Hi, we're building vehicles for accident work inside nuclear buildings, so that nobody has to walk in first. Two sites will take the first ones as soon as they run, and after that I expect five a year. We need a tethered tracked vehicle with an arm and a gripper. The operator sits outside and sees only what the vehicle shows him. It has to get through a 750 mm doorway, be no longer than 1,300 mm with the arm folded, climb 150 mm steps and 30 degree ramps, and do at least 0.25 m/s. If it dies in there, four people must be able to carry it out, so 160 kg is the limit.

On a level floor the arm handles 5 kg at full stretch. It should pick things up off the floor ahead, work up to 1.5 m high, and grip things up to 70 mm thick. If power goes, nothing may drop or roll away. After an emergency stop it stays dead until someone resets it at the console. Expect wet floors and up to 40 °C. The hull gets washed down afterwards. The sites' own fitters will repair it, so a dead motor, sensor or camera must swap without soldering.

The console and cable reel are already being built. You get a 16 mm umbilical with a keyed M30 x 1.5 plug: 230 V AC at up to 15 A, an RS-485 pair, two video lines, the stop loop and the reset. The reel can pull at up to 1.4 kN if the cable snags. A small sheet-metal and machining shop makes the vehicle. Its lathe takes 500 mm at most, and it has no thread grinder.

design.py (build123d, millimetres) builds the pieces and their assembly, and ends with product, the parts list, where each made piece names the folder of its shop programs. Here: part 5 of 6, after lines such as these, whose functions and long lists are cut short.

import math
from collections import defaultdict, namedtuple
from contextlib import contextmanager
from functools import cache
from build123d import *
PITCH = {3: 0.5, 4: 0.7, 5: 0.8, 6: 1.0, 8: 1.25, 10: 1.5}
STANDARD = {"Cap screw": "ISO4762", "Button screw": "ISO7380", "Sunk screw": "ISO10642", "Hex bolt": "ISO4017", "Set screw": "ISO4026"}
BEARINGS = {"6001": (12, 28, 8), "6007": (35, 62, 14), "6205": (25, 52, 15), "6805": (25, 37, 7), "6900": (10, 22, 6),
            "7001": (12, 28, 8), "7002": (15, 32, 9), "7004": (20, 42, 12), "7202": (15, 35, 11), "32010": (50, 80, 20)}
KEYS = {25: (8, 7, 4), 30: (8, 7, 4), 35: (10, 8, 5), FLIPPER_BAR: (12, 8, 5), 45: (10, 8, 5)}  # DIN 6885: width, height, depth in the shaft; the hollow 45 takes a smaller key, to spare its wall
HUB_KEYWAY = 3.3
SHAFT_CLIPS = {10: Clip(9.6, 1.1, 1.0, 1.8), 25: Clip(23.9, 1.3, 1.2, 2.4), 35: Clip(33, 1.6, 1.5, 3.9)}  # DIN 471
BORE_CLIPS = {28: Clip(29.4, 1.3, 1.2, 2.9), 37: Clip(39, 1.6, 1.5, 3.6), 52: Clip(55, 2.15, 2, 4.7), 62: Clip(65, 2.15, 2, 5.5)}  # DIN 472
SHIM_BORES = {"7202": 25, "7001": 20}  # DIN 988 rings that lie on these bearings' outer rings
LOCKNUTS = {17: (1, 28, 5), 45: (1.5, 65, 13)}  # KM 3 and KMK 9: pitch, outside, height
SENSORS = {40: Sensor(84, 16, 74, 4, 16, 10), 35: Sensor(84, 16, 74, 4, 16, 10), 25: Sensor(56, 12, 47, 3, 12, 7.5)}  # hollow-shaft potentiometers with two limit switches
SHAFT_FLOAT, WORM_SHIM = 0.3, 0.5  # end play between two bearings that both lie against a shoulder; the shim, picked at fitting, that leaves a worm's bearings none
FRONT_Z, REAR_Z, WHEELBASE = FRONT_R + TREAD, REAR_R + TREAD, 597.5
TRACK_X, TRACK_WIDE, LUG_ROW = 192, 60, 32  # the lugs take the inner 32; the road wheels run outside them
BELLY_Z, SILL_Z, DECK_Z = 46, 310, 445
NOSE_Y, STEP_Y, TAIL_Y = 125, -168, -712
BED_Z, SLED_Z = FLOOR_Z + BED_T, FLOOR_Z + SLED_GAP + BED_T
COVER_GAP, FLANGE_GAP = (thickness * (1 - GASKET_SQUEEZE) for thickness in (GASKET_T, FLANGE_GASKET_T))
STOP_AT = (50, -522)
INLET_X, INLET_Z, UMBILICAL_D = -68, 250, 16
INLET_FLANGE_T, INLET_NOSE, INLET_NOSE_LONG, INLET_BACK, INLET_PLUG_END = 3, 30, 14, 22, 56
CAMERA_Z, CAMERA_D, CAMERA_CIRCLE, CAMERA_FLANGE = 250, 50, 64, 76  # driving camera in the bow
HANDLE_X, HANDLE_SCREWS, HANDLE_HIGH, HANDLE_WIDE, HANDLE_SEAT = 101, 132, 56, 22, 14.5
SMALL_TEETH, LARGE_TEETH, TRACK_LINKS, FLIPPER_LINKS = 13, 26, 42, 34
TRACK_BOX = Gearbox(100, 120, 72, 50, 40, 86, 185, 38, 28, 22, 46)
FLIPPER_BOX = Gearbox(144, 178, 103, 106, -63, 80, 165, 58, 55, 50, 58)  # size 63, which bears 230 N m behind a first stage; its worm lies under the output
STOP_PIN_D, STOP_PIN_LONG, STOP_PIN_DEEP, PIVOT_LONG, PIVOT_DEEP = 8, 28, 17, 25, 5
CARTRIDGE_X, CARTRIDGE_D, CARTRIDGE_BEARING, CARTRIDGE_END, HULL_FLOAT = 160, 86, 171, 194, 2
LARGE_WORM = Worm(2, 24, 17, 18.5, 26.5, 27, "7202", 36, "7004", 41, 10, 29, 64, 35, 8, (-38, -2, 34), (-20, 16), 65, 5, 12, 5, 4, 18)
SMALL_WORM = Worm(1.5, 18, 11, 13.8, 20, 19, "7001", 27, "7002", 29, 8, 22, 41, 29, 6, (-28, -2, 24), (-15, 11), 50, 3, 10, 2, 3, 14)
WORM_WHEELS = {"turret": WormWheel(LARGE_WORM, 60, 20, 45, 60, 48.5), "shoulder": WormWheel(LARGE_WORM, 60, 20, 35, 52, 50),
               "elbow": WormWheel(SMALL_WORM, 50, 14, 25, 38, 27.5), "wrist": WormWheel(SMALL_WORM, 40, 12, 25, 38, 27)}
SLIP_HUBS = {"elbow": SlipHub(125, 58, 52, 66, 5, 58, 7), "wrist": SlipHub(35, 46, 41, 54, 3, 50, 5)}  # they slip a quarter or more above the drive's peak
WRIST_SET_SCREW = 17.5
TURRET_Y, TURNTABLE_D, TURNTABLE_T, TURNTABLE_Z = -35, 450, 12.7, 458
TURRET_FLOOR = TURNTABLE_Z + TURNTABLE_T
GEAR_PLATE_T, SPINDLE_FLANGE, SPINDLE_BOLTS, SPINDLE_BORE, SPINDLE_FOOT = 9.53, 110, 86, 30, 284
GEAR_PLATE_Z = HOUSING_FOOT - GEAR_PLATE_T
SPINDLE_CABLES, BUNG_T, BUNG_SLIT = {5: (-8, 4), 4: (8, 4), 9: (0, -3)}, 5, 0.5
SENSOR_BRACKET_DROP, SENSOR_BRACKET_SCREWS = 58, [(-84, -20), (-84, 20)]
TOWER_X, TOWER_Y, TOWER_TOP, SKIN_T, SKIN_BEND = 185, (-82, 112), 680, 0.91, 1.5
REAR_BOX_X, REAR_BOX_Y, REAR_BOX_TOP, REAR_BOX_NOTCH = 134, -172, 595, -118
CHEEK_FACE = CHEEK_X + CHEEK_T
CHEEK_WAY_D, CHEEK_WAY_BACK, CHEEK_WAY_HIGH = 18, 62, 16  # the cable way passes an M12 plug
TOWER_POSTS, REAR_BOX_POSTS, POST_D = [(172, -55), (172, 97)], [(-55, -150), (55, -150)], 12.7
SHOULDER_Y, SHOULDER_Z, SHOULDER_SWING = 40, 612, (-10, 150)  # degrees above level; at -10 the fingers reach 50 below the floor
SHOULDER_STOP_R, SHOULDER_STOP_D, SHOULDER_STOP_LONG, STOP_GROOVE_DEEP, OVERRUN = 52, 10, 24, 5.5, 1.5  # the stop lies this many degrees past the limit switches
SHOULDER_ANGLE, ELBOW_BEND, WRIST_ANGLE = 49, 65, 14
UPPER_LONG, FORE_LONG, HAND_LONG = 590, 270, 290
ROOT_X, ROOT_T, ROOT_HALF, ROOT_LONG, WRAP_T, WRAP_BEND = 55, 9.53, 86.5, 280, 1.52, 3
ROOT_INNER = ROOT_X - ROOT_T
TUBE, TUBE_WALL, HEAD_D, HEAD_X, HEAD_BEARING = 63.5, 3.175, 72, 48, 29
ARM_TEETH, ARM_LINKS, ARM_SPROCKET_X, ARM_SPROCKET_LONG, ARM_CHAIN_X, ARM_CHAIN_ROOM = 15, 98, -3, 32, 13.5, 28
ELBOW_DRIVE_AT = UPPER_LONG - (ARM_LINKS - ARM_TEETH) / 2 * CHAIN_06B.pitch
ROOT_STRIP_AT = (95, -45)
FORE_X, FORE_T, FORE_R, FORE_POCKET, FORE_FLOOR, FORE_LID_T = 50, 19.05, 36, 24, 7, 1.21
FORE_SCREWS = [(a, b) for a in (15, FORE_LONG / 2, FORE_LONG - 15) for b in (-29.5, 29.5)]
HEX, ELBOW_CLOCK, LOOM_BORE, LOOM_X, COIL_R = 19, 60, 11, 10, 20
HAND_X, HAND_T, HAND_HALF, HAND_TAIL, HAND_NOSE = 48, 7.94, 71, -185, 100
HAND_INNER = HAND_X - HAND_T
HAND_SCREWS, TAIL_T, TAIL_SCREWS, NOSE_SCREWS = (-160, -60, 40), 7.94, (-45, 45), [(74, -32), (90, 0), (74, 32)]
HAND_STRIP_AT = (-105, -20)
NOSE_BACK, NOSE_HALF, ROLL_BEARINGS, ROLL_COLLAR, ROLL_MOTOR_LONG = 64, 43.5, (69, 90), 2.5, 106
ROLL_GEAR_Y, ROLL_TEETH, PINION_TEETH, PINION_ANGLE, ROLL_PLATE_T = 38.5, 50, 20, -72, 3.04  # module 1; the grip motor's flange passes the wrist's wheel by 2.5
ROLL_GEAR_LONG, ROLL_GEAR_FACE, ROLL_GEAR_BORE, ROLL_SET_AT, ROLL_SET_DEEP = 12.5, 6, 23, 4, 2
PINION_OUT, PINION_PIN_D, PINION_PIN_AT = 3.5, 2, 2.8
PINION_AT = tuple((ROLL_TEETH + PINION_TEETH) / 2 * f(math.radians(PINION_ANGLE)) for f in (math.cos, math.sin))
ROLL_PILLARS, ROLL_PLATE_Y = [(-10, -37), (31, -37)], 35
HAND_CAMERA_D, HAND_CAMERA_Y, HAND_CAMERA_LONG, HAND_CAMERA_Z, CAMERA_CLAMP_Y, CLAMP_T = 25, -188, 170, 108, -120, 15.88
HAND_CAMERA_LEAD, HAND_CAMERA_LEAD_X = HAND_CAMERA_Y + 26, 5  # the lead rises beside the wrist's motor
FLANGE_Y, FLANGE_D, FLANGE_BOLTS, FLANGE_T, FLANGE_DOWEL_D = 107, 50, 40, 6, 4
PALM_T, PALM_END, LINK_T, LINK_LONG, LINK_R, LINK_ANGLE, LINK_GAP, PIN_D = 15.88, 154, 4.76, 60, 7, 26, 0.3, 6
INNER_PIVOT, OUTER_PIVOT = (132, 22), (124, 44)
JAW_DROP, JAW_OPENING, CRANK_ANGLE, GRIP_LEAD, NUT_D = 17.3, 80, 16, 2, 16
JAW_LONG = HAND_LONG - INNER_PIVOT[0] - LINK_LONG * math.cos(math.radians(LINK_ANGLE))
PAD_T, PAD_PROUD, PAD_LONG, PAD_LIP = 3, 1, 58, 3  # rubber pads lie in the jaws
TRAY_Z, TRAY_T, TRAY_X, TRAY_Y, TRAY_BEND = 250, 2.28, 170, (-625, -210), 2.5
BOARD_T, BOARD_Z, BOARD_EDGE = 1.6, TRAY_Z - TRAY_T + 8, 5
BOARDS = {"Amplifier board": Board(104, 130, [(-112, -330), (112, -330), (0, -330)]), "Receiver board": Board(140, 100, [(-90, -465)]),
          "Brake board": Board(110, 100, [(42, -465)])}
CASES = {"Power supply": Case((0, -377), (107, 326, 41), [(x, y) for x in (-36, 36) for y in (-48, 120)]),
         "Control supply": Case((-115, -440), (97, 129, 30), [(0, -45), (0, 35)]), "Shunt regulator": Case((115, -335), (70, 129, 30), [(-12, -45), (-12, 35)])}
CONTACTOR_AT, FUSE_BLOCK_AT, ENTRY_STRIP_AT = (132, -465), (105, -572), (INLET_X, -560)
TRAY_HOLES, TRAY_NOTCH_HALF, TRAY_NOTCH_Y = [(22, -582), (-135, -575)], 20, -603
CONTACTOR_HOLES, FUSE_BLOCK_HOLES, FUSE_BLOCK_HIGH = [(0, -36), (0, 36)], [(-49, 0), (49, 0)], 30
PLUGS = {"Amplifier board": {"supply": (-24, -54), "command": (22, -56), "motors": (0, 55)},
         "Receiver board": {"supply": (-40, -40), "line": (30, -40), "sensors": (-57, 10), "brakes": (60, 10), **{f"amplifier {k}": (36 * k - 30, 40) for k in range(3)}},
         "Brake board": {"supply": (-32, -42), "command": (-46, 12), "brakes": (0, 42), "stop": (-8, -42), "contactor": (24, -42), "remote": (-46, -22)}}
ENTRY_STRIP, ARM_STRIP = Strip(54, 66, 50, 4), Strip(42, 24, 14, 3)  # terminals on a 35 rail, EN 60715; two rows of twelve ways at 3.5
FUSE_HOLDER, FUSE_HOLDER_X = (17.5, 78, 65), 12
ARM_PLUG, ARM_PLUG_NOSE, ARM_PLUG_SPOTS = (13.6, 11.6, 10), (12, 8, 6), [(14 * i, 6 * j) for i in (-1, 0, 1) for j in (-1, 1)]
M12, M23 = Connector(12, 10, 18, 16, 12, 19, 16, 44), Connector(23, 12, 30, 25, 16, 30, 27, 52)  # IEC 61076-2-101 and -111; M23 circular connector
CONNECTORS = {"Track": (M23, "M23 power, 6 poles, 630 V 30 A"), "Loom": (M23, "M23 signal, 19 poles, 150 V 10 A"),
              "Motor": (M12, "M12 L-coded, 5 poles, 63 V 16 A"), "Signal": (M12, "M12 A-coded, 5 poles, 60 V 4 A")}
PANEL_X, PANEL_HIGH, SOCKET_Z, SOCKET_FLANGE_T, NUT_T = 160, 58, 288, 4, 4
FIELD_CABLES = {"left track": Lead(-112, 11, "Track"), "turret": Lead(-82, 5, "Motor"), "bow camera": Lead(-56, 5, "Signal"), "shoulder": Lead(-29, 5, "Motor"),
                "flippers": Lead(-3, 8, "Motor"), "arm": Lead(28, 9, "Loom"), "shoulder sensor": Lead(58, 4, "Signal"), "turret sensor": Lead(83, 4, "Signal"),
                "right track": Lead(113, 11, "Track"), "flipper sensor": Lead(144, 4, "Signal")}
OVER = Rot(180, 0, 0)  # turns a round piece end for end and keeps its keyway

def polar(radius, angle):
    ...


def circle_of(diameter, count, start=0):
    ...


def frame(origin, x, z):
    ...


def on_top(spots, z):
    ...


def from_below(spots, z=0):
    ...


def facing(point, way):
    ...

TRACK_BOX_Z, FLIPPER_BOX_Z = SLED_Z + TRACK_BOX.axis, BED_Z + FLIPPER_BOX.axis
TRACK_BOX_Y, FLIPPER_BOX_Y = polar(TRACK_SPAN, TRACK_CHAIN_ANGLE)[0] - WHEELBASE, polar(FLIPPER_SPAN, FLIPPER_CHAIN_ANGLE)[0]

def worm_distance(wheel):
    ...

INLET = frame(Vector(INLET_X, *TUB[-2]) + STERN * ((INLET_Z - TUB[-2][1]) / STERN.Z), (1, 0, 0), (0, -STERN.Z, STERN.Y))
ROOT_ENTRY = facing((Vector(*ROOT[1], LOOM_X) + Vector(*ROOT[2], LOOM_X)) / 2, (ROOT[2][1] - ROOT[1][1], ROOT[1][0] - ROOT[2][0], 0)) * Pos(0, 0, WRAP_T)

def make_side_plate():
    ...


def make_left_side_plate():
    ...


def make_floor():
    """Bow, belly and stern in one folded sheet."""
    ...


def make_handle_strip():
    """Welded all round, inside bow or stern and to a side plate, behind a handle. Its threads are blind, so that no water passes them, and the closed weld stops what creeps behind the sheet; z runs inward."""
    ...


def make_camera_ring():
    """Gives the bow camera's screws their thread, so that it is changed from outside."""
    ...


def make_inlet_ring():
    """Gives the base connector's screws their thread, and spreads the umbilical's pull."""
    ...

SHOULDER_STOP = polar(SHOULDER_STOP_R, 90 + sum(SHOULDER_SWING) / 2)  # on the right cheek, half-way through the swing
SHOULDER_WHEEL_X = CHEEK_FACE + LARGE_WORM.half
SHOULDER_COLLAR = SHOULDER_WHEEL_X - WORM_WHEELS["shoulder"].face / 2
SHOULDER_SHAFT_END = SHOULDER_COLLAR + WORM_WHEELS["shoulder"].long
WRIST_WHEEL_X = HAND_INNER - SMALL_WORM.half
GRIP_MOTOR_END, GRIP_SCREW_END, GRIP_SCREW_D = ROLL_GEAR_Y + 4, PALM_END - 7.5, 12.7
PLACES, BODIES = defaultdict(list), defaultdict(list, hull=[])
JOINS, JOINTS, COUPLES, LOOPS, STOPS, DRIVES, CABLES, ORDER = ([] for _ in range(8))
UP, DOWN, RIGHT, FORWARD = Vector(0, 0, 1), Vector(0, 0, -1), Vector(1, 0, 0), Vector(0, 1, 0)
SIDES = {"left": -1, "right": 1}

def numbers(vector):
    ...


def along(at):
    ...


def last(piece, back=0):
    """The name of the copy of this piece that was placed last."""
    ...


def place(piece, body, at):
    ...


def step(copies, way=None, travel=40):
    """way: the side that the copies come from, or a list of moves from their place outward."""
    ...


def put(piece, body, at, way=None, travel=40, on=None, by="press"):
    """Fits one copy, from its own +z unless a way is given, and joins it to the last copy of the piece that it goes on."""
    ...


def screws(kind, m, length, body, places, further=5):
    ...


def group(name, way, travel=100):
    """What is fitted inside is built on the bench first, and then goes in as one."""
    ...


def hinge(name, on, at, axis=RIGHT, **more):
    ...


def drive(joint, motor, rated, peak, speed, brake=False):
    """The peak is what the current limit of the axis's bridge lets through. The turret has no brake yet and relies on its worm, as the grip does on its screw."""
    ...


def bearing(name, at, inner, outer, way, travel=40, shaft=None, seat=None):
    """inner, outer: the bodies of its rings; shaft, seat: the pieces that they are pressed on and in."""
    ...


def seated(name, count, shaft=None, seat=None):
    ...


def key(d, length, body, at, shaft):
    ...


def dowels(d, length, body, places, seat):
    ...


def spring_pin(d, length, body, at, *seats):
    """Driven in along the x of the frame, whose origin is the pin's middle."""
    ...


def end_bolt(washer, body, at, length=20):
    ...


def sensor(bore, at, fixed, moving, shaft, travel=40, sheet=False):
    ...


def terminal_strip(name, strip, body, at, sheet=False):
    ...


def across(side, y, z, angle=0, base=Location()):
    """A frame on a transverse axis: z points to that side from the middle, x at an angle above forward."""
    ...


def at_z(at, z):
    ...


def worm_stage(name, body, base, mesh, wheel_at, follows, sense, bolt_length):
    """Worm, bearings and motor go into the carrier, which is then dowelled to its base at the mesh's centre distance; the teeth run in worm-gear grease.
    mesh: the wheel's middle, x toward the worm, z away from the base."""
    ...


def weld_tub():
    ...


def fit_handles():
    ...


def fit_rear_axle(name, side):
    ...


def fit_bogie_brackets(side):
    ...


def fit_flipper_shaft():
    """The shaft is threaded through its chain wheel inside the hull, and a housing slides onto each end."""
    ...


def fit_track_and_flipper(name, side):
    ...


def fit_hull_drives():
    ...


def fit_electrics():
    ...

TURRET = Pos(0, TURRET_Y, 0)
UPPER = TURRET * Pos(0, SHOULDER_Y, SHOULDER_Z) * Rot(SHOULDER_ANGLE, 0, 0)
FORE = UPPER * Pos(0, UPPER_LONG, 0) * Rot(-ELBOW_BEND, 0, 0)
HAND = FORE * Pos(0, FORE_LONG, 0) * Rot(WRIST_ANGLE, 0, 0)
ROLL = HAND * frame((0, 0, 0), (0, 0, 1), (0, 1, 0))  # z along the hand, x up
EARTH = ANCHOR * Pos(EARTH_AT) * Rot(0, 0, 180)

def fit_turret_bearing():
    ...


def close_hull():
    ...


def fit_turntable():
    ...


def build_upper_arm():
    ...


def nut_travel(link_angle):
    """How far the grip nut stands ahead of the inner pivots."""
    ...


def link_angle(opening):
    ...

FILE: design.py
def build_roll_unit():
    ahead, wide = along(ROLL), BEARINGS["6805"][2]
    nose = HAND * frame((0, HAND_NOSE, 0), (1, 0, 0), (0, -1, 0))
    put("Nose block", "wrist", nose)
    bearing("6805", at_z(ROLL, ROLL_BEARINGS[1]), "wrist roll", "wrist", -ahead, seat="Nose block")
    put("Roll spindle", "wrist roll", ROLL, travel=80)  # a tube in the open seat backs the front bearing's inner ring
    seated("6805", 1, "Roll spindle")
    put("Roll spacer", "wrist", at_z(ROLL, ROLL_BEARINGS[0] + wide), -ahead, 60)
    bearing("6805", at_z(ROLL, ROLL_BEARINGS[0]), "wrist roll", "wrist", -ahead, 40, "Roll spindle", "Nose block")  # one sleeve presses both rings; a stepped nest backs flange and nose block
    put("Bore circlip 37", "wrist", at_z(ROLL, ROLL_BEARINGS[0]) * OVER, on="Nose block", by="snap")
    put("Roll collar", "wrist roll", at_z(ROLL, ROLL_BEARINGS[0]) * OVER)
    put("Shaft circlip 25", "wrist roll", at_z(ROLL, ROLL_BEARINGS[0] - ROLL_COLLAR) * OVER, on="Roll spindle", by="snap")
    dowels(FLANGE_DOWEL_D, 10, "wrist roll", [ROLL * p for p in on_top(circle_of(FLANGE_BOLTS, 2, 90), FLANGE_Y - 5)], "Roll spindle")
    sensor(25, at_z(nose, HAND_NOSE - NOSE_BACK), "wrist", "wrist roll", "Roll spindle")
    gear = at_z(ROLL, ROLL_GEAR_Y)
    put("Roll gear", "wrist roll", gear, -ahead)
    screws("Set screw", 4, 10, "wrist roll", [gear * facing((ROLL_GEAR_BORE / 2 - ROLL_SET_DEEP + 10, 0, ROLL_SET_AT), (1, 0, 0))])
    bearing("6900", at_z(ROLL, FLANGE_Y - BEARINGS["6900"][2]), "grip screw", "wrist roll", ahead, seat="Roll spindle")
    with group("grip motor and screw", -ahead, 130):
        put("Grip screw", "grip screw", ROLL)
        step([place("Grip motor", "wrist roll", gear), place("Grip motor shaft", "grip screw", gear)], -ahead)
        screws("Set screw", 3, 5, "grip screw", [ROLL * facing((6.5, 0, GRIP_MOTOR_END + 5), (1, 0, 0))])
    seated("6900", 1, "Grip screw")
    screws("Sunk screw", 3, 8, "wrist roll", [gear * p for p in from_below(circle_of(32.5, 2, 90), -3.5)])
    put("Shaft circlip 10", "grip screw", at_z(ROLL, FLANGE_Y), travel=50, on="Grip screw", by="snap")
    motor = HAND * frame((PINION_AT[0], ROLL_PLATE_Y, PINION_AT[1]), (1, 0, 0), (0, 1, 0))
    towards = 90 - PINION_ANGLE  # from the gear's first tooth round to the pinion
    pinion = ROLL * Rot(0, 0, towards) * Pos((ROLL_TEETH + PINION_TEETH) / 2, 0, ROLL_PLATE_Y) * Rot(0, 0, 180 + (180 + towards * ROLL_TEETH) / PINION_TEETH)
    step([place("Roll pillar", "wrist", nose * p) for p in on_top(ROLL_PILLARS, HAND_NOSE - NOSE_BACK)], -ahead)
    with group("roll motor", -ahead, 60):
        put("Roll motor plate", "wrist", at_z(nose, HAND_NOSE - ROLL_PLATE_Y - ROLL_PLATE_T))
        step([place("Roll motor", "wrist", motor), place("Roll motor shaft", "roll motor", pinion)], -ahead)
        screws("Sunk screw", 3, 8, "wrist", [motor * p for p in on_top(circle_of(19, 2), ROLL_PLATE_T)])
        put("Roll pinion", "roll motor", at_z(pinion, PINION_OUT))
        spring_pin(PINION_PIN_D, 14, "roll motor", at_z(pinion, PINION_OUT + PINION_PIN_AT), "Roll pinion", "Roll motor shaft")
    screws("Cap screw", 4, 35, "wrist", [nose * p for p in on_top(ROLL_PILLARS, HAND_NOSE - ROLL_PLATE_Y)])
    hinge("wrist roll", "wrist", at_z(ROLL, ROLL_BEARINGS[1]), ahead, range=[-180, 180])  # the last 2.5 degrees each way lie past the potentiometer's track, and end on the limit switches
    hinge("roll motor", "wrist", pinion, ahead)
    hinge("grip screw", "wrist roll", at_z(ROLL, FLANGE_Y), ahead)
    COUPLES.append({"follows": "roll motor", "drive": "wrist roll", "ratio": -ROLL_TEETH / PINION_TEETH, "between": [last("Roll pinion"), last("Roll gear")]})
    drive("wrist roll", "Roll motor", 5, 8, 60, brake=True)


def fit_gripper():
    """Each finger rides on a parallelogram; one link of it is a crank that the nut works."""
    ahead, nut_y, outside = along(ROLL), INNER_PIVOT[0] + nut_travel(LINK_ANGLE), PALM_T / 2 + LINK_GAP
    with group("palm and nut", ahead, 60):
        put("Palm", "wrist roll", across(1, 0, 0, 0, HAND))
        put("Grip nut", "grip", across(1, nut_y, 0, 0, HAND))
    screws("Button screw", 5, 12, "wrist roll", [ROLL * p for p in on_top(circle_of(FLANGE_BOLTS, 4, 45), FLANGE_Y + FLANGE_T)])
    JOINTS.append({"name": "grip", "type": "slide", "on": "wrist roll", "moves": "grip", "at": numbers(at_z(ROLL, nut_y).position), "axis": numbers(ahead),
                   "range": [round(nut_travel(link_angle(opening)) - nut_travel(LINK_ANGLE), 2) for opening in (0, JAW_OPENING)]})
    COUPLES.append({"follows": "grip screw", "drive": "grip", "ratio": -360 / GRIP_LEAD, "between": [last("Grip screw"), last("Grip nut")]})
    drive("grip", "Grip motor", 545, 700, 4)
    for name, side in (("upper", 1), ("lower", -1)):
        jaw, reach = across(side, 0, 0, 0, HAND), polar(LINK_LONG, LINK_ANGLE)
        out, finger = along(jaw), f"{name} finger"
        for which, pivot in (("inner", INNER_PIVOT), ("outer", OUTER_PIVOT)):
            body, link = f"{name} {which} link", jaw * Pos(pivot) * Rot(0, 0, LINK_ANGLE)
            piece = "Finger crank" if which == "inner" else "Finger link"
            with group(body, out):
                put(piece, body, at_z(link, outside))
                for x in (0, LINK_LONG):
                    put("Dowel 6x26", body, link * Pos(x, 0, -13), -out, on=piece)
            hinge(body, "wrist roll", link)
        with group(finger, -out):
            put("Finger", finger, at := jaw * Pos(INNER_PIVOT) * Pos(*reach, -PALM_T / 2))
            put("Jaw pad", finger, at * frame((JAW_LONG - PAD_LIP - PAD_LONG / 2, PAD_T - JAW_DROP, PALM_T / 2), (1, 0, 0), (0, -1, 0)), travel=10, on="Finger", by="glue")
        for back, (which, pivot) in zip((2, 0), (("inner", INNER_PIVOT), ("outer", OUTER_PIVOT))):
            put("Finger link", f"{name} {which} link", jaw * Pos(*pivot, -outside) * Rot(0, 0, LINK_ANGLE) * OVER, -out, 20)
            JOINS.extend([last("Finger link"), last("Dowel 6x26", back + k), "press"] for k in (0, 1))
        hinge(finger, f"{name} inner link", jaw * Pos(INNER_PIVOT) * Pos(reach))
        LOOPS.append({"between": [f"{name} outer link", finger], "at": numbers((jaw * Pos(OUTER_PIVOT) * Pos(reach)).position), "axis": numbers(RIGHT)})
        LOOPS.append({"between": [f"{name} inner link", "grip"], "type": "slot", "at": numbers((jaw * Pos(nut_y, 0)).position), "axis": numbers(RIGHT),
                      "along": numbers((jaw * Rot(0, 0, LINK_ANGLE - CRANK_ANGLE - 90)).x_axis.direction)})


def build_hand():
    body, up, wide = "wrist", along(HAND), BEARINGS["6805"][2]
    plates = {side: at_z(across(-side, 0, 0, 0, HAND), -HAND_X) for side in SIDES.values()}
    pivots = {side: across(side, FORE_LONG, 0, 0, FORE) for side in SIDES.values()}
    tail_spots, wheel = [(HAND_TAIL + TAIL_T / 2 + 2, y) for y in TAIL_SCREWS], WORM_WHEELS["wrist"]
    put("Left hand plate", body, plates[-1])
    bearing("6805", at_z(pivots[-1], HAND_X - wide), "elbow", body, -RIGHT, seat="Left hand plate")
    put("Left trunnion", "elbow", pivots[-1], travel=50)
    seated("6805", 1, "Left trunnion")
    key(25, 20, "elbow", at_z(pivots[-1], WRIST_WHEEL_X - wheel.face / 2 + 13), "Left trunnion")
    wheel_at = at_z(pivots[-1], WRIST_WHEEL_X)
    step([place(part, "elbow", wheel_at) for part in ("Wrist wheel", "Wrist wheel hub")], RIGHT)
    screws("Set screw", 4, 6, "elbow", [wheel_at * facing((0, 18.5, WRIST_SET_SCREW), (0, 1, 0))])
    worm_stage("wrist", body, "Left hand plate", at_z(across(1, 0, 0, 90, HAND), -WRIST_WHEEL_X), wheel_at, body, -1, 45)
    terminal_strip("Arm terminal strip", ARM_STRIP, body, plates[-1] * Pos(*HAND_STRIP_AT, HAND_T))
    with group("roll unit", along(ROLL), 200):
        build_roll_unit()
    put("Tail plate", body, HAND * frame((0, HAND_TAIL + 2, 0), (1, 0, 0), (0, 1, 0)), RIGHT)
    screws("Sunk screw", 4, 16, body, [plates[-1] * p for p in from_below(NOSE_SCREWS + tail_spots)])
    with group("right hand plate", RIGHT, 60):
        put("Right hand plate", body, plates[1])
        bearing("6805", at_z(pivots[1], HAND_X - wide), "elbow", body, RIGHT, seat="Right hand plate")
        put("Right trunnion", "elbow", pivots[1])
        seated("6805", 1, "Right trunnion")
        sensor(25, at_z(plates[1], HAND_T), body, "elbow", "Right trunnion")
    screws("Sunk screw", 4, 16, body, [plates[1] * p for p in from_below(NOSE_SCREWS + tail_spots)])
    with group("hand cover and camera", up):
        put("Hand top cover", body, across(1, 0, 0, 0, HAND))
        put("Hand grommet", body, HAND * Pos(HAND_CAMERA_LEAD_X, HAND_CAMERA_LEAD, HAND_HALF + WRAP_T), travel=10, on="Hand top cover", by="snap")
        clamp = HAND * frame((0, CAMERA_CLAMP_Y + CLAMP_T / 2, HAND_CAMERA_Z), (1, 0, 0), (0, -1, 0))
        put("Camera clamp", body, clamp, up)
        screws("Button screw", 4, 10, body, [HAND * p for p in from_below([(k * 10, CAMERA_CLAMP_Y) for k in (-1, 1)], HAND_HALF)])
        put("Hand camera", body, HAND * facing((0, HAND_CAMERA_Y, HAND_CAMERA_Z), (0, 1, 0)), travel=100)
        screws("Set screw", 4, 6, body, [HAND * Pos(0, CAMERA_CLAMP_Y, HAND_CAMERA_Z + HAND_CAMERA_D / 2 + 6)])
    put("Hand bottom cover", body, across(-1, 0, 0, 0, HAND), -up)
    for k in (-1, 1):
        screws("Button screw", 3, 6, body, [HAND * facing((side * (HAND_X - HAND_T / 2), y, k * (HAND_HALF + WRAP_T)), (0, 0, k)) for y in HAND_SCREWS for side in (-1, 1)])
    fit_gripper()
    hinge(body, "elbow", HAND, range=[-90 - WRIST_ANGLE, 90 - WRIST_ANGLE])
    drive(body, "Wrist motor", 20, 25, 30, brake=True)


def fit_forearm_cheek(side):
    cheek = across(side, 0, 0, 0, FORE)
    put("Elbow spacer", "elbow", at_z(cheek, HEAD_BEARING + BEARINGS["6205"][2]))
    put("Forearm cheek", "elbow", at_z(cheek, FORE_X))


def close_forearm(side):
    cheek = across(side, 0, 0, 0, FORE)
    step([place("Locknut M17", "elbow", cheek * Pos(y, 0, FORE_X + FORE_FLOOR)) for y in (0, FORE_LONG)], along(cheek))
    put("Forearm lid", "elbow", at_z(cheek, FORE_X + FORE_T))
    screws("Button screw", 3, 6, "elbow", [cheek * p for p in on_top(FORE_SCREWS, FORE_X + FORE_T + FORE_LID_T)])


def fit_arm():
    shaft, wide = across(-1, 0, 0, 0, UPPER), BEARINGS["6007"][2]
    with group("arm", UP, 300):
        build_upper_arm()
        fit_forearm_cheek(-1)
        with group("hand", [RIGHT * 16, along(ROLL) * 400]):
            build_hand()
        fit_forearm_cheek(1)
        for side in SIDES.values():
            close_forearm(side)
    with group("shoulder shaft", -RIGHT, 220):
        put("Shoulder shaft", "shoulder", shaft)
        bearing("6007", at_z(shaft, CHEEK_FACE - wide), "shoulder", "turret", RIGHT, 170, "Shoulder shaft", "Left cheek")
        put("Shoulder spacer", "shoulder", at_z(shaft, ROOT_X), RIGHT, 160)
        key(35, 70, "shoulder", shaft, "Shoulder shaft")
        key(35, 45, "shoulder", at_z(shaft, (SHOULDER_COLLAR + SHOULDER_SHAFT_END) / 2), "Shoulder shaft")
    put("Shoulder spacer", "shoulder", at_z(shaft, -ROOT_X) * OVER)
    bearing("6007", at_z(shaft, -CHEEK_FACE), "shoulder", "turret", RIGHT, 40, "Shoulder shaft", "Right cheek")
    put("Shaft circlip 35", "shoulder", at_z(shaft, -CHEEK_FACE) * OVER, on="Shoulder shaft", by="snap")
    cheek = across(1, SHOULDER_Y, SHOULDER_Z, -90, TURRET)
    put("Shoulder stop pin", "turret", cheek * Pos(*SHOULDER_STOP, ROOT_X - STOP_GROOVE_DEEP + 0.5), on="Right cheek")
    sensor(35, at_z(cheek, CHEEK_FACE), "turret", "shoulder", "Shoulder shaft")
    wheel_at = at_z(shaft, SHOULDER_WHEEL_X)
    put("Shoulder wheel", "shoulder", wheel_at, [RIGHT * -51, UP * 200])
    end_bolt("Large end washer", "shoulder", at_z(shaft, SHOULDER_SHAFT_END))
    worm_stage("shoulder", "turret", "Left cheek", at_z(across(-1, SHOULDER_Y, SHOULDER_Z, -90, TURRET), SHOULDER_WHEEL_X), wheel_at, "shoulder", -1, 60)
    hinge("shoulder", "turret", UPPER, range=[end - SHOULDER_ANGLE for end in SHOULDER_SWING])
    drive("shoulder", "Shoulder motor", 150, 260, 15, brake=True)
    for name, side in SIDES.items():
        put(f"{name.capitalize()} tower cover", "turret", at_z(across(side, 0, 0, 90 - 90 * side, TURRET), TOWER_X), UP, 230)
        screws("Button screw", 5, 10, "turret", [TURRET * Pos(side * x, y, TOWER_TOP) for x, y in TOWER_POSTS])
    put("Rear box", "turret", at_z(TURRET, REAR_BOX_TOP), travel=150)
    screws("Button screw", 5, 10, "turret", [TURRET * p for p in on_top(REAR_BOX_POSTS, REAR_BOX_TOP)])


def lay_out():
    weld_tub()
    fit_handles()
    for name, side in SIDES.items():
        fit_rear_axle(name, side)
        fit_bogie_brackets(side)
    fit_hull_drives()
    fit_flipper_shaft()
    for name, side in SIDES.items():
        fit_track_and_flipper(name, side)
    fit_electrics()
    fit_turret_bearing()
    close_hull()
    fit_turntable()
    fit_arm()
    lay_cables()


def joint_tree(body="hull"):
    return [joint for first in JOINTS if first["on"] == body for joint in (first, *joint_tree(first["moves"]))]


# ---------------------------------------------------------------- cables; each holds all the cores of what it feeds
def cable(d, *runs, finish="black rubber"):
    """runs: a body, a frame, and corners in that frame. Each corner is rounded at a little over three diameters, or at a fourth number in it."""
    corners = [(body, (at * Pos(p[:3])).position, p[3] if len(p) > 3 else 3.15 * d) for body, at, *points in runs for p in points]
    ways = [(b - a).normalized() for (_, a, _), (_, b, _) in zip(corners, corners[1:])]
    through = [(*corners[0][:2], ways[0])]
    for (body, corner, radius), before, after in zip(corners[1:], ways, ways[1:]):
        reach = radius * math.tan(math.radians(before.get_angle(after) / 2))
        through += [(body, corner - before * reach, before)] + [(body, corner + after * reach, after)] * (reach > 0.1)
    through.append((*corners[-1][:2], ways[-1]))
    CABLES.append({"d": d, "finish": finish, "through": [[body, numbers(point), numbers(way)] for body, point, way in through]})


def in_hull(*points):
    return "hull", Location(), *points


def plug(board, name, copy=0, pin=(0, 0)):
    return *map(sum, zip(BOARDS[board].at[copy], PLUGS[board][name], pin)), BOARD_Z + BOARD_T


def over(a, b, z):
    """Up from a, across at the height z, and down onto b."""
    return a, (*a[:2], z), (*b[:2], z), b


def entry(x, y):
    return ENTRY_STRIP_AT[0] + x, ENTRY_STRIP_AT[1] + y, TRAY_Z + (FUSE_HOLDER[2] if x > 0 else ENTRY_STRIP.high)


def from_inlet(x, end, z):
    """From the base connector's back, up through the tray's notch, across at the height z and down onto the end."""
    start, corner = ((INLET * Pos(x, 0, -INLET_BACK - run)).position for run in (0, 42))
    return in_hull(tuple(start), *over(tuple(corner), end, z))


def tail(name, d, at, back, end, z=None, finish="black rubber"):
    """From a spot on a socket's back to a board's plug: straight, or this far back and then across at the height z."""
    lead = FIELD_CABLES[name]
    x, y, level = lead.x + at[0], TRAY_Y[1] - CONNECTORS[lead.connector][0].back_long, SOCKET_Z + at[1]
    cable(d, in_hull((x, y, level), *over((x, y - back, level), end, z) if z else ((*end[:2], level), end)), finish=finish)


def terminal(name, x, down):
    """On the back of a unit under the tray."""
    return CASES[name].at[0] + x, CASES[name].at[1] - CASES[name].size[1] / 2, TRAY_Z - TRAY_T - down


def below(hole, x, y, z):
    return TRAY_HOLES[hole][0] + x, TRAY_HOLES[hole][1] + y, z


def rise(name, hole, x, y, down, end, z):
    """From a unit under the tray straight back, up through a hole, across at the height z and down onto the end."""
    start = terminal(name, TRAY_HOLES[hole][0] + x - CASES[name].at[0], down)
    return in_hull(start, *over(below(hole, x, y, start[2]), end, z))


def wire_mains():
    x, y, supply_z = terminal("Power supply", -35, 35)
    cable(UMBILICAL_D, in_hull((-110, -1130, 8), (-10, -945, 8), (-45, -845, 130)), ("hull", INLET, (0, 0, 125), (0, 0, INLET_PLUG_END)))
    cable(9, from_inlet(0, entry(FUSE_HOLDER_X, 10), 366))
    cable(8, in_hull(*over(entry(FUSE_HOLDER_X, -30), corner := below(1, 7, -4, supply_z), 342), (x, corner[1], supply_z), (x, y, supply_z)))
    cable(6, rise("Control supply", 1, 3, 8, 24, entry(-13, 18), 322))
    cable(4, in_hull(*over(entry(-20, -27), (-145, -634, 240), 316)), ("hull", EARTH, (41, 0, 3.2), (21, 0, 3.2)), finish="green rubber")


def wire_power():
    stud = lambda k: (CONTACTOR_AT[0], CONTACTOR_AT[1] + 13 * k, TRAY_Z + 64)
    fuse = lambda x, y: (FUSE_BLOCK_AT[0] + x, FUSE_BLOCK_AT[1] + y, TRAY_Z + FUSE_BLOCK_HIGH)
    cable(10, rise("Power supply", 0, -7, -1, 35, stud(1), 352), finish="red rubber")
    cable(10, in_hull(*over(stud(-1), fuse(33, -16), 348)), finish="red rubber")
    cable(10, rise("Power supply", 0, 3, -7, 35, fuse(-5, -16), 330))
    x, y, z = terminal("Shunt regulator", 0, 26)
    cable(8, in_hull(*over(fuse(15, 0), corner := below(0, 7, 5, z), 308), (x, corner[1], z), (x, y, z)))
    for k, x in enumerate((-30, 0, -15)):
        cable(11, in_hull(*over(fuse(x, 19), plug("Amplifier board", "supply", k), 330)))


def wire_controls():
    stop, coil = plug("Brake board", "stop"), plug("Brake board", "contactor")
    slack = [(x, y, 380) for x, y in (stop[:2], (stop[0], -440), (-140, -440), (-140, STOP_AT[1]), STOP_AT)]  # lets the rear cover be lifted off
    for (x, y), board, z in (((-6, 6), "Receiver board", 286), ((-10, -2), "Brake board", 332)):
        cable(4, rise("Control supply", 1, x, y, 18, plug(board, "supply"), z), finish="red rubber")
    for k in range(3):
        cable(4, in_hull(*over(plug("Receiver board", f"amplifier {k}"), plug("Amplifier board", "command", k), 290 + 6 * k)), finish="grey rubber")
    cable(5, from_inlet(-9, plug("Receiver board", "line"), 354), finish="grey rubber")
    cable(4, from_inlet(9, plug("Brake board", "stop", pin=(5, -2)), 340), finish="yellow rubber")
    cable(4, in_hull(stop, *slack, (*STOP_AT, DECK_Z - 45)), finish="yellow rubber")
    cable(4, in_hull(coil, (*coil[:2], 292), (80, CONTACTOR_AT[1], 292), (CONTACTOR_AT[0] - 26, CONTACTOR_AT[1], 292)), finish="yellow rubber")
    cable(3, rise("Power supply", 0, -2, 10, 14, plug("Brake board", "remote"), 290), finish="yellow rubber")
    cable(4, in_hull(*over(plug("Receiver board", "brakes"), plug("Brake board", "command"), 284)), finish="grey rubber")


def wire_sockets():
    bridge = lambda k, amps: plug("Amplifier board", "motors", k, ({9: -20, 36: 0, 2: 20}[amps], 0))
    for name, d, k in (("left track", 9, 0), ("right track", 9, 1), ("flippers", 7, 2)):
        tail(name, d, (0, -2), 0, bridge(k, 36))
    for name, d, at, back, end, z in (("turret", 4, (0, 0), 16, (0, 9), 316), ("shoulder", 4, (-2, -1), 16, (1, 9), 320), ("arm", 3, (-7, -4), 14, (0, 2), 310),
                                      ("arm", 3, (7, -4), 12, (1, 2), 310), ("arm", 3, (3, -8), 34, (2, 9), 304), ("arm", 3, (-3, -8), 0, (2, 2), None)):
        tail(name, d, at, back, bridge(*end), z)
    for k, (name, at, back, z) in enumerate((("left track", (6, 6), 12, 346), ("shoulder", (3, 3), 12, 346), ("flippers", (0, 5), 12, 346), ("arm", (3, 7), 12, 346), ("right track", (6, 6), 12, 346))):
        tail(name, 3, at, back, plug("Brake board", "brakes", pin=(6 * k - 12, 0)), z)
    for k, (name, at, back, z) in enumerate((("left track", (-6, 6), 12, 354), ("bow camera", (0, 0), 12, 354), ("arm", (-3, 7), 12, 354), ("shoulder sensor", (0, 0), 12, 358),
                                             ("turret sensor", (0, 0), 12, 362), ("right track", (-6, 6), 12, 366), ("flipper sensor", (0, 0), 12, 370))):
        tail(name, 3, at, back, plug("Receiver board", "sensors", pin=(0, 12 - 4 * k)), z, "grey rubber")

def wire_hull():
    z, lanes, sizes = SOCKET_Z, *({name: lead[k] for name, lead in FIELD_CABLES.items()} for k in (0, 1))
    plug_end = lambda name: TRAY_Y[1] + SOCKET_FLANGE_T + 1 + CONNECTORS[FIELD_CABLES[name].connector][0].plug_long
    ahead = lambda name, y: [(lanes[name], plug_end(name), z), (lanes[name], y, z)]
    motor_y, motor_z = TRACK_BOX_Y + TRACK_BOX.long / 2 + TRACK_BOX.motor_long, TRACK_BOX_Z + TRACK_BOX.worm + 17
    for name, side in SIDES.items():  # the bight lets the motor slide with its sled
        lead = f"{name} track"
        cable(sizes[lead], in_hull(*ahead(lead, -115), (lanes[lead], -115, 208), (side * 100, -195, motor_z), (side * 100, motor_y, motor_z)))
    cable(sizes["flippers"], in_hull(*ahead("flippers", FLIPPER_BOX_Y), (lanes["flippers"], FLIPPER_BOX_Y, BED_Z + FLIPPER_BOX.high)))
    sensor_x, sensor_r = CARTRIDGE_X - SENSORS[40].high / 2, SENSORS[40].outside / 2
    cable(sizes["flipper sensor"], in_hull(*ahead("flipper sensor", -140), (sensor_x, -100, z), (sensor_x, 0, z), (sensor_x, 0, FRONT_Z + sensor_r)), finish="grey rubber")
    cable(sizes["bow camera"], in_hull(*ahead("bow camera", -100), (lanes["bow camera"], -30, CAMERA_Z), (-10, 0, CAMERA_Z), (-10, NOSE_Y + FLANGE_GAP - 105, CAMERA_Z)), finish="grey rubber")
    worm_y = TURRET_Y - worm_distance(WORM_WHEELS["turret"])
    cable(sizes["turret"], in_hull(*ahead("turret", worm_y), (lanes["turret"], worm_y, GEAR_PLATE_Z - 2 * LARGE_WORM.half + 1)))
    sensor_z = GEAR_PLATE_Z - SENSOR_BRACKET_DROP - TRAY_T - SENSORS[35].high / 2
    cable(sizes["turret sensor"], in_hull(*ahead("turret sensor", TURRET_Y), (SENSORS[35].outside / 2, TURRET_Y, sensor_z)), finish="grey rubber")
    spindle, sag = {}, 248  # three cables hang in a loop under the spindle, and twist between their plugs and the bung
    for name in ("shoulder", "arm", "shoulder sensor"):
        x, y = SPINDLE_CABLES[sizes[name]]
        spindle[sizes[name]] = in_hull(*ahead(name, -138), (lanes[name], -92, sag), (x, TURRET_Y + y, sag), (x, TURRET_Y + y, SPINDLE_FOOT + 30))
    way_y, way_z, motor_x = SHOULDER_Y - CHEEK_WAY_BACK, TURRET_FLOOR + CHEEK_WAY_HIGH, -SHOULDER_WHEEL_X
    cable(5, spindle[5], ("turret", TURRET, (*SPINDLE_CABLES[5], way_z), (-42, way_y, way_z), (motor_x, way_y, way_z), (motor_x, -62, way_z),
                              (motor_x, -62, SHOULDER_Z - worm_distance(WORM_WHEELS["shoulder"]) - LARGE_WORM.half + 2)))
    face = CHEEK_FACE + SENSORS[35].high
    cable(4, spindle[4], ("turret", TURRET, (*SPINDLE_CABLES[4], way_z), (42, way_y, way_z), (face + 18, way_y, way_z), (face + 18, SHOULDER_Y - 33, SHOULDER_Z), (face, SHOULDER_Y - 33, SHOULDER_Z)),
          finish="grey rubber")
    a, b = ROOT_STRIP_AT
    cable(9, spindle[9], ("turret", TURRET, (*SPINDLE_CABLES[9], 497), (LOOM_X, -152, 497), (LOOM_X, -152, 558), (LOOM_X, -95, 558)),  # the shoulder draws on this loop
          ("shoulder", across(1, 0, 0, 0, UPPER) * ROOT_ENTRY, (0, 0, 52), (0, 0, -18)),
          ("shoulder", UPPER, (LOOM_X, 45, 56), (LOOM_X, 45, -2), (ARM_STRIP.high / 2 - ROOT_INNER, a + 10, -2), (ARM_STRIP.high / 2 - ROOT_INNER, a + 10, b + ARM_STRIP.wide / 2)))


def clock_spring(x, advance, quarters, lane):
    """Corners of a loose coil about the x axis, which winds and unwinds as its joint turns. The cable arrives along +y under the axis, and ends on it, in its lane."""
    turn = Rot(90 * (quarters - 6), 0, 0)
    coil = [(x + advance * k / 4, *polar(COIL_R * math.sqrt(2), 90 * k - 45), COIL_R - 0.5) for k in range(quarters)]
    return coil + [tuple((turn * Pos(x + advance * quarters / 4, y, z)).position) for y, z in ((-17.5, COIL_R), (-17.5, lane), (2.2, lane))]


def wire_arm():
    (a, b), x, (row, side) = ROOT_STRIP_AT, ARM_STRIP.high + ARM_PLUG[2] - ROOT_INNER, ARM_PLUG_SPOTS[-1]
    motor_x, motor_b = polar(SMALL_WORM.half - 1, -60)
    cable(4, ("shoulder", UPPER, (x, a, b + side), (-4, a, b + side), (SMALL_WORM.half - ROOT_INNER + motor_x, a, worm_distance(WORM_WHEELS["elbow"]) + motor_b)))
    sensor_x, sensor_r = ROOT_INNER - SENSORS[25].high / 2, SENSORS[25].outside / 2
    cable(4, ("shoulder", UPPER, (x, a + row, b + side), (sensor_x, a + row, b + side), (sensor_x, a + 45, -12), (sensor_x, ELBOW_DRIVE_AT - math.sqrt(sensor_r ** 2 - 12 ** 2), -12)), finish="grey rubber")
    (y, z), top, pocket_x = HAND_STRIP_AT, ARM_STRIP.high + ARM_PLUG[2] - HAND_INNER, FORE_X + FORE_T - 2.3
    # To the hand, through the elbow shaft, the right cheek and its trunnion: two bundles of eight loose cores in braid. They lie side by side in a coil of 1.75 turns
    # in the elbow's head and of 1.5 turns in the hand, which takes the joint's swing by bending, between radii of 17 and 24
    for k, start, finish in ((0, (a - row, b), "black rubber"), (1, (a + row / 2, b - side), "grey rubber")):
        elbow_x, wrist_x, lane, low = 3.2 * k - 24, 22.8 + 3.2 * k, 0.6 - 3.2 * k, 7 * k - 69
        cable(3, ("shoulder", UPPER, (x, *start), (-8, *start), (-8, a + 30, low), (-8, 205, low), (elbow_x, 245, -COIL_R)),
              ("shoulder", UPPER * Pos(0, UPPER_LONG, 0), *clock_spring(elbow_x, 7.2, 6, lane)),
              ("elbow", FORE, (pocket_x, 0, 2 - 4 * k), (pocket_x, FORE_LONG, 2 - 4 * k)),
              ("wrist", HAND, *clock_spring(wrist_x, -7.2, 5, lane)[::-1], (wrist_x, y - 11 - 6 * k, -COIL_R), (wrist_x, y - 11 - 6 * k, z - 32),
               (ARM_STRIP.high / 2 - HAND_INNER, y - 11 - 6 * k, z - 32), (ARM_STRIP.high / 2 - HAND_INNER, y - 11 - 6 * k, z - ARM_STRIP.wide / 2)), finish=finish)
    on_hand = lambda *points, **more: cable(3, ("wrist", HAND, *points), **more)
    on_hand((top, y - row, z + side), (2, y - row, z + side), (motor_x - WRIST_WHEEL_X, y - row, worm_distance(WORM_WHEELS["wrist"]) + motor_b))
    on_hand((top, y + row, z - side), (PINION_AT[0], y + row, PINION_AT[1]), (PINION_AT[0], ROLL_PLATE_Y - ROLL_MOTOR_LONG, PINION_AT[1]))
    coil = [(10 * i, 4 * turn + k - 83, 10 * j) for turn in range(6) for k, (i, j) in enumerate(((1, -1), (1, 1), (-1, 1), (-1, -1)))]  # six turns take up the roll's twist
    cable(3, ("wrist", HAND, (top, y + row, z + side), *coil, (20, -59, -10), (0, -36, 0)), ("wrist roll", HAND, (0, ROLL_GEAR_Y - 68, 0)))
    sensor_x = HAND_INNER - SENSORS[25].high / 2
    on_hand((top, y, z - side), (sensor_x, y, z - side), (sensor_x, -60, -12), (sensor_x, -math.sqrt(sensor_r ** 2 - 12 ** 2), -12), finish="grey rubber")
    sensor_y = NOSE_BACK - SENSORS[25].high / 2
    on_hand((top, y, z + side), (21, y, z + side), (21, y, 42), (21, sensor_y, 42), (sensor_r * 21 / math.hypot(21, 42), sensor_y, sensor_r * 42 / math.hypot(21, 42)), finish="grey rubber")
    lead = HAND_CAMERA_LEAD_X
    on_hand((top, y - row, z - side), (lead, y - row, z - side), (lead, HAND_CAMERA_LEAD, z - side),
            (lead, HAND_CAMERA_LEAD, HAND_CAMERA_Z - math.sqrt((HAND_CAMERA_D / 2) ** 2 - lead ** 2)), finish="grey rubber")


def lay_cables():
    wire_mains()
    wire_power()
    wire_controls()
    wire_sockets()
    wire_hull()
    wire_arm()


# ---------------------------------------------------------------- the product
YELLOW, PALE, BRIGHT = "#f7e51e paint", "#ecebf0 paint", "aluminium"
SHEET, BAR, SHAFT, STEEL, BRONZE, STAINLESS = "aluminium 5052-H32", "aluminium 6061-T6", "alloy steel 42CrMo4", "steel C45", "phosphor bronze", "stainless steel 304"


def made(material, finish, *names):
    return {name: {"folder": name.lower().replace(" ", "_"), "material": material, "finish": finish} for name in names}


def bought(name, finish="steel", material="steel", **more):
    return {"bought": name, "finish": finish, "material": material, **more}


def thread(male, d, pitch, start, end):
    return {"male": male, "d": d, "pitch": pitch, "from": list(start), "to": list(end)}


def unit(piece, name, grams, shaft_grams, case_threads=(), shaft_threads=()):
    return {piece: bought(name, "#2b2d33 paint", grams=grams, threads=list(case_threads)), f"{piece} shaft": bought(name, grams=shaft_grams, threads=list(shaft_threads))}


def worm_unit(piece, name, box, grams):
    end = box.shoulder + box.hub - 0.5
    return unit(piece, name, grams, 600, shaft_threads=[thread(False, 10, PITCH[10], (0, 0, end), (0, 0, end - 20))])


def wheel_order(name):
    wheel = WORM_WHEELS[name]
    clutch = f", on a cone slip clutch set to {SLIP_HUBS[name].torque} N m" if name in SLIP_HUBS else ""
    return (f"throated worm wheel DIN 3975, module {wheel.worm.module}, {wheel.teeth} teeth, for a one-start right-hand worm of {wheel.worm.pitch_d}{clutch}, "
            f"bore {wheel.bore} H7 with a keyway {KEYS[wheel.bore][0]} JS9 wide and {HUB_KEYWAY} deep")


def parts_list():
    pieces = {
        **made(SHEET, PALE, "Side plate", "Left side plate", "Floor", "Bulkhead", "Flipper motor bed", "Camera ring", "Inlet ring", "Anchor bar", "Handle strip", "Hood", "Rear cover"),
        **made(SHEET, BRIGHT, "Tray", "Sensor bracket", "Neck shim"),
        **made(SHEET, YELLOW, "Root back cover", "Root front cover", "Forearm lid", "Hand top cover", "Hand bottom cover"),
        **made(BAR, YELLOW, "Hub cap", "Flipper sprocket", "Bogie", "Bogie bracket A", "Bogie bracket B", "Turntable", "Left cheek", "Right cheek", "Left root plate", "Right root plate",
               "Neck plate", "Arm tube", "Elbow head", "Forearm cheek", "Left hand plate", "Right hand plate", "Tail plate", "Nose block", "Camera clamp"),
        **made(BAR, "#dfdce8 paint", "Wheel disc", "Road wheel"),
        **made(BAR, BRIGHT, "Deck plate", "Tray post", "Axle housing", "Rear wheel", "Front wheel", "Flipper housing", "Flipper plate", "Turret housing", "Gear plate", "Tower post",
               "Rear box post", "Large worm carrier", "Small worm carrier", "Shoulder hub", "Roll spacer", "Roll motor plate", "Roll pillar", "Palm", "Nut plate", "Neck bar",
               "Track motor bed", "Floating housing", "Flipper lid"),
        **made(SHAFT, "blackened steel", "Rear axle", "Flipper shaft", "Flipper shaft end", "Turret spindle", "Shoulder shaft", "Elbow drive shaft"),
        **made(STEEL, "blackened steel", "Axle sprocket", "Motor sprocket", "Long motor sprocket", "Arm sprocket", "Flipper chain wheel", "Jack block", "Roll gear", "Roll pinion"),
        **made(STEEL, "zinc steel", "Rear hub", "Flipper hub", "Small end washer", "Large end washer"),
        **made("case-hardening steel 16MnCr5", "polished steel", "Large worm", "Small worm"),
        **made(BRONZE, "bronze", "Bogie bush", "Elbow drive bush", "Grip nut"),
        **made("stainless steel 303", "stainless steel", "Axle sleeve", "Seal sleeve", "Front spacer", "Wheel spacer", "Stub axle", "Shoulder spacer", "Elbow spacer", "Elbow shaft",
               "Left trunnion", "Right trunnion", "Roll spindle", "Roll collar", "Grip screw", "Tip spacer", "Tip eccentric"),
        **made(STAINLESS, "stainless steel", "Left tower cover", "Right tower cover", "Rear box", "Finger", "Finger link", "Finger crank"),
        **made("acetal (POM)", "#e6e2dc plastic", "Tip wheel"),
        **made("rubber EPDM", "black rubber", "Cover gasket", "Loom bung", "Cheek bung"),
        **made("rubber NBR", "black rubber", "Axle gasket", "Flipper gasket", "Camera gasket", "Inlet gasket", "Jaw pad"),
        **made("foam", "black foam", "Tub seal", "Deck seal", "Hood seal", "Stern seal"),
        **made("FR4", "green", *BOARDS),
        "Track": bought(f"endless track belt HTD 1960-20M-60 with vulcanised cleats; teeth on the inner {LUG_ROW} only, the outer {TRACK_WIDE - LUG_ROW} ground smooth as the road wheels' lane",
                        "#4a3a3c rubber", "rubber", grams=1500),
        "Flipper track": bought("endless polyurethane belt T20-1400, 35 wide, with welded cleats and a 6 wide guide rib among its teeth", "#4a3a3c rubber", "rubber", grams=770),
        "Track chain": bought(f"roller chain 08B-1, {TRACK_LINKS} links"), "Flipper chain": bought(f"roller chain 12B-1, {FLIPPER_LINKS} links"),
        "Elbow chain": bought(f"duplex roller chain 06B-2, {ARM_LINKS} links"),
        **{f"{name.capitalize()} wheel": bought(wheel_order(name), "bronze", BRONZE) for name in WORM_WHEELS},
        **{f"{name.capitalize()} wheel hub": bought(wheel_order(name), "blackened steel") for name in SLIP_HUBS},
        **{f"{size} worm shim": bought(f"shim ring DIN 988 {SHIM_BORES[worm.tail]}x{BEARINGS[worm.tail][1]}x{WORM_SHIM}") for size, worm in (("Large", LARGE_WORM), ("Small", SMALL_WORM))},
        **worm_unit("Track motor", "geared DC motor 24 V 350 W 3000 rpm, worm 50:1, with spring brake and tachogenerator", TRACK_BOX, 5900),
        **worm_unit("Flipper motor", "geared DC motor 24 V 200 W 3000 rpm, planetary and size 63 worm 900:1, 230 N m, with spring brake and slip clutch", FLIPPER_BOX, 9400),
        **unit("Turret motor", "geared DC motor 24 V 60 W 3000 rpm, planetary 15:1, shaft cross-drilled", 1150, 25),
        **unit("Shoulder motor", "geared DC motor 24 V 100 W 3000 rpm, planetary 20:1, with spring brake, shaft cross-drilled", 1600, 25),
        **unit("Elbow motor", "geared DC motor 24 V 60 W 3000 rpm, planetary 18:1, with spring brake, shaft cross-drilled", 780, 12),
        **unit("Wrist motor", "geared DC motor 24 V 30 W 3000 rpm, planetary 15:1, with spring brake, shaft cross-drilled", 620, 12),
        **unit("Roll motor", "geared DC motor 24 V 10 W 3000 rpm, planetary 120:1, with spring brake, shaft cross-drilled", 270, 6, [thread(False, 3, PITCH[3], (*p, 0), (*p, -7)) for p in circle_of(19, 2)]),
        **unit("Grip motor", "geared DC motor 24 V 10 W 3000 rpm, planetary 25:1", 140, 3),
        **{f"Sensor {bore}{part}": bought(f"endless hollow-shaft servo potentiometer 10 kohm, 355 degree track, with two limit switches, bore {bore}", "#30343c plastic", "PA6-GF30", grams=grams * bore // 25)
           for bore in SENSORS for part, grams in (("", 70), (" rotor", 12))},
        **{piece: bought(name, BRIGHT, "aluminium", grams=grams, threads=[thread(False, 4, PITCH[4], (*p, 0), (*p, -7)) for p in CASES[piece].screws]) for piece, name, grams in (
            ("Power supply", "switching power supply 230 V AC to 24 V DC 3000 W, fused, with remote on and soft start", 2760),
            ("Control supply", "switching power supply 230 V AC to 24 V DC 100 W, fused, limited to 5 A", 340),
            ("Shunt regulator", "shunt regulator 27 V, with a 1 ohm brake resistor for 100 W, 730 W peak", 300))},
        "Contactor": bought("DC contactor 24 V 150 A, with mirror contact", "black plastic", "PA6-GF30", grams=350),
        "Fuse block": bought("fuse block 32 V 150 A with negative bus and cover, fuses 50, 50, 30 and 30 A", "black plastic", "PA6-GF30", grams=250),
        "Entry terminal strip": bought("rail terminal set, 500 V 32 A: a 10x38 fuse holder with a 16 A fuse, three four-wire terminals for L, N and PE, and end stops", "#8d8f93 plastic", "PA6", grams=160),
        "Arm terminal strip": bought("direct-mount terminal block for plugs, 2 rows of 12 ways at 3.5, 160 V 8 A", "#8d8f93 plastic", "PA6"),
        "Arm plug": bought("coded terminal plug, 4 ways at 3.5, 160 V 8 A", "green plastic", "PA6"),
        "Stop button": bought("emergency stop button 22 mm, 55 mm mushroom, 24 V 6 A, normally closed", "#d8352c plastic", "PA6", threads=[thread(True, 22, 1, (0, 0, 0), (0, 0, -14))]),
        "Stop button nut": bought("panel nut M22x1", "black plastic", "PA6", threads=[thread(False, 22, 1, (0, 0, 0), (0, 0, 5))]),
        "Inlet": bought("sealed keyed flange connector M30x1.5, 3 power pins 400 V 25 A and 10 signal pins", "nickel", "aluminium",
                        threads=[thread(True, INLET_NOSE, 1.5, (0, 0, INLET_FLANGE_T), (0, 0, INLET_FLANGE_T + INLET_NOSE_LONG))]),
        "Umbilical plug": bought("sealed keyed cable plug M30x1.5, 3 power contacts 400 V 25 A and 10 signal contacts, with cable clamp and braid anchor for 2 kN", "nickel", "aluminium",
                                 threads=[thread(False, INLET_NOSE, 1.5, (0, 0, 0), (0, 0, INLET_NOSE_LONG - 3))]),
        **{f"{name} socket": bought(f"keyed panel socket {kind}", "nickel", "aluminium",
                                    threads=[thread(True, size.nose, 1, (0, 0, SOCKET_FLANGE_T), (0, 0, SOCKET_FLANGE_T + size.nose_long)), thread(True, size.back, 1.5, (0, 0, 0), (0, 0, -size.back_long))])
           for name, (size, kind) in CONNECTORS.items()},
        **{f"{name} plug": bought(f"keyed cable plug {kind}, with screw lock and cable clamp", "nickel", "aluminium", threads=[thread(False, size.nose, 1, (0, 0, 0), (0, 0, size.nose_long - 1))])
           for name, (size, kind) in CONNECTORS.items()},
        **{f"Socket nut M{size.back}": bought(f"panel nut M{size.back}x1.5", "nickel", "brass", threads=[thread(False, size.back, 1.5, (0, 0, 0), (0, 0, NUT_T))]) for size in (M12, M23)},
        "Bow camera": bought("sealed flange camera with ring lamp, 24 V 8 W", "black paint", "aluminium", grams=380),
        "Hand camera": bought("tube inspection camera with ring lamp, 24 V 3 W", "#f4f2f4 paint", "aluminium", grams=130),
        "Handle": bought(f"bridge handle in glass-filled polyamide, for two M8 cap screws {HANDLE_SCREWS} apart, 1 kN", "black plastic", "PA6-GF30"),
        "Tray grommet": bought("rubber grommet for a 32 mm hole", "black rubber", "rubber"), "Arm grommet": bought("rubber grommet for a 16 mm hole", "black rubber", "rubber"),
        "Hand grommet": bought("rubber grommet for a 6 mm hole", "black rubber", "rubber"),
        "Lip seal 32": bought("rotary shaft seal 32x42x7 DIN 3760", "black rubber", "rubber NBR"), "Lip seal 42": bought("rotary shaft seal 42x55x7 DIN 3760", "black rubber", "rubber NBR"),
        "V-ring": bought("V-ring seal V-110A", "black rubber", "rubber NBR"),
        **{f"Bonded seal M{m}": bought(f"bonded seal M{m}, steel washer with NBR lip", "zinc steel") for m in (5, 8)},
        "Shoulder screw": bought("shoulder screw ISO 7379 12x25 M10", threads=[thread(True, 10, PITCH[10], (0, 0, -PIVOT_LONG), (0, 0, -PIVOT_LONG - 16))]),
        "Stop pin": bought("hardened dowel ISO 8734 8x28"), "Shoulder stop pin": bought("hardened pull dowel ISO 8735 10x24"),
        "Earth lug": bought("crimp ring terminal M6 for 2.5 mm2", "tin", "copper"),
        **{f"Locknut M{m}": bought(f"bearing locknut M{m}x{pitch}, {kind}", threads=[thread(False, m, pitch, (0, 0, 0), (0, 0, high))])
           for (m, (pitch, _, high)), kind in zip(LOCKNUTS.items(), ("KM 3", "KMK 9 with locking screw"))},
        **{f"Shaft circlip {d}": bought(f"circlip DIN 471 {d}x{clip.thick}", "blackened steel", "spring steel") for d, clip in SHAFT_CLIPS.items()},
        **{f"Bore circlip {d}": bought(f"circlip DIN 472 {d}x{clip.thick}", "blackened steel", "spring steel") for d, clip in BORE_CLIPS.items()},
        **{f"Washer M{m}": {"bought": f"ISO7089 M{m}"} for m in (6, 8, 10)}, **{f"Nyloc nut M{m}": {"bought": f"ISO10511 M{m}"} for m in (4, 10)}, "Thin nut M10": {"bought": "ISO4035 M10"},
        "Standoff": {"bought": "STANDOFF M3x8"},
    }
    for name in BEARINGS:
        kind = {"32010": bought("taper roller bearing 32010 50x80x20"), "6007": bought("sealed ball bearing 6007 35x62x14"),
                "6001": bought("sealed ball bearing 6001-2RS 12x28x8")}.get(name, {"bought": f"BEARING {name}"})
        if name.startswith("7"):  # a pair in each worm carrier, face to face, takes the worm's thrust
            kind = bought(f"sealed 40 degree angular contact ball bearing {name} B {'x'.join(map(str, BEARINGS[name]))}")
        pieces.update({f"Bearing {name} {ring}": kind for ring in ("inner", "outer")})
    for piece in PLACES:
        kind, _, size = piece.rpartition(" ")
        if kind in STANDARD:
            pieces[piece] = {"bought": f"{STANDARD[kind]} {size}", "finish": "zinc steel"}
        elif kind == "Key":
            pieces[piece] = bought(f"parallel key DIN 6885 A {size}")
        elif kind == "Dowel":
            pieces[piece] = {"bought": f"ISO2338 {size}"}
        elif kind == "Spring pin":
            pieces[piece] = bought(f"heavy spring pin ISO 8752 {size}", "blackened steel", "spring steel")
    wrist = WORM_WHEELS["wrist"]
    pieces["Wrist wheel hub"]["threads"] = [thread(False, 4, PITCH[4], *((0, d / 2, WRIST_SET_SCREW) for d in (wrist.hub, wrist.bore)))]
    pieces["Grip screw"]["threads"] = [thread(True, 10, GRIP_LEAD, (0, 0, FLANGE_Y + 7), (0, 0, GRIP_SCREW_END))]
    pieces["Grip nut"]["threads"] = [thread(False, 10, GRIP_LEAD, (-NUT_D / 2, 0, 0), (NUT_D / 2, 0, 0))]
    return pieces


def copies(piece, shape):
    return [at * shape for at in PLACES[piece]]


if __name__ == "__main__":
    lay_out()
    assembly = Compound(children=[
        *copies("Floor", make_floor()),  # Floor
        *copies("Side plate", make_side_plate()),  # Side plate
        *copies("Left side plate", make_left_side_plate()),  # Left side plate
        *copies("Camera ring", make_camera_ring()),  # Camera ring
        *copies("Handle strip", make_handle_strip()),  # Handle strip
        *copies("Inlet ring", make_inlet_ring()),  # Inlet ring
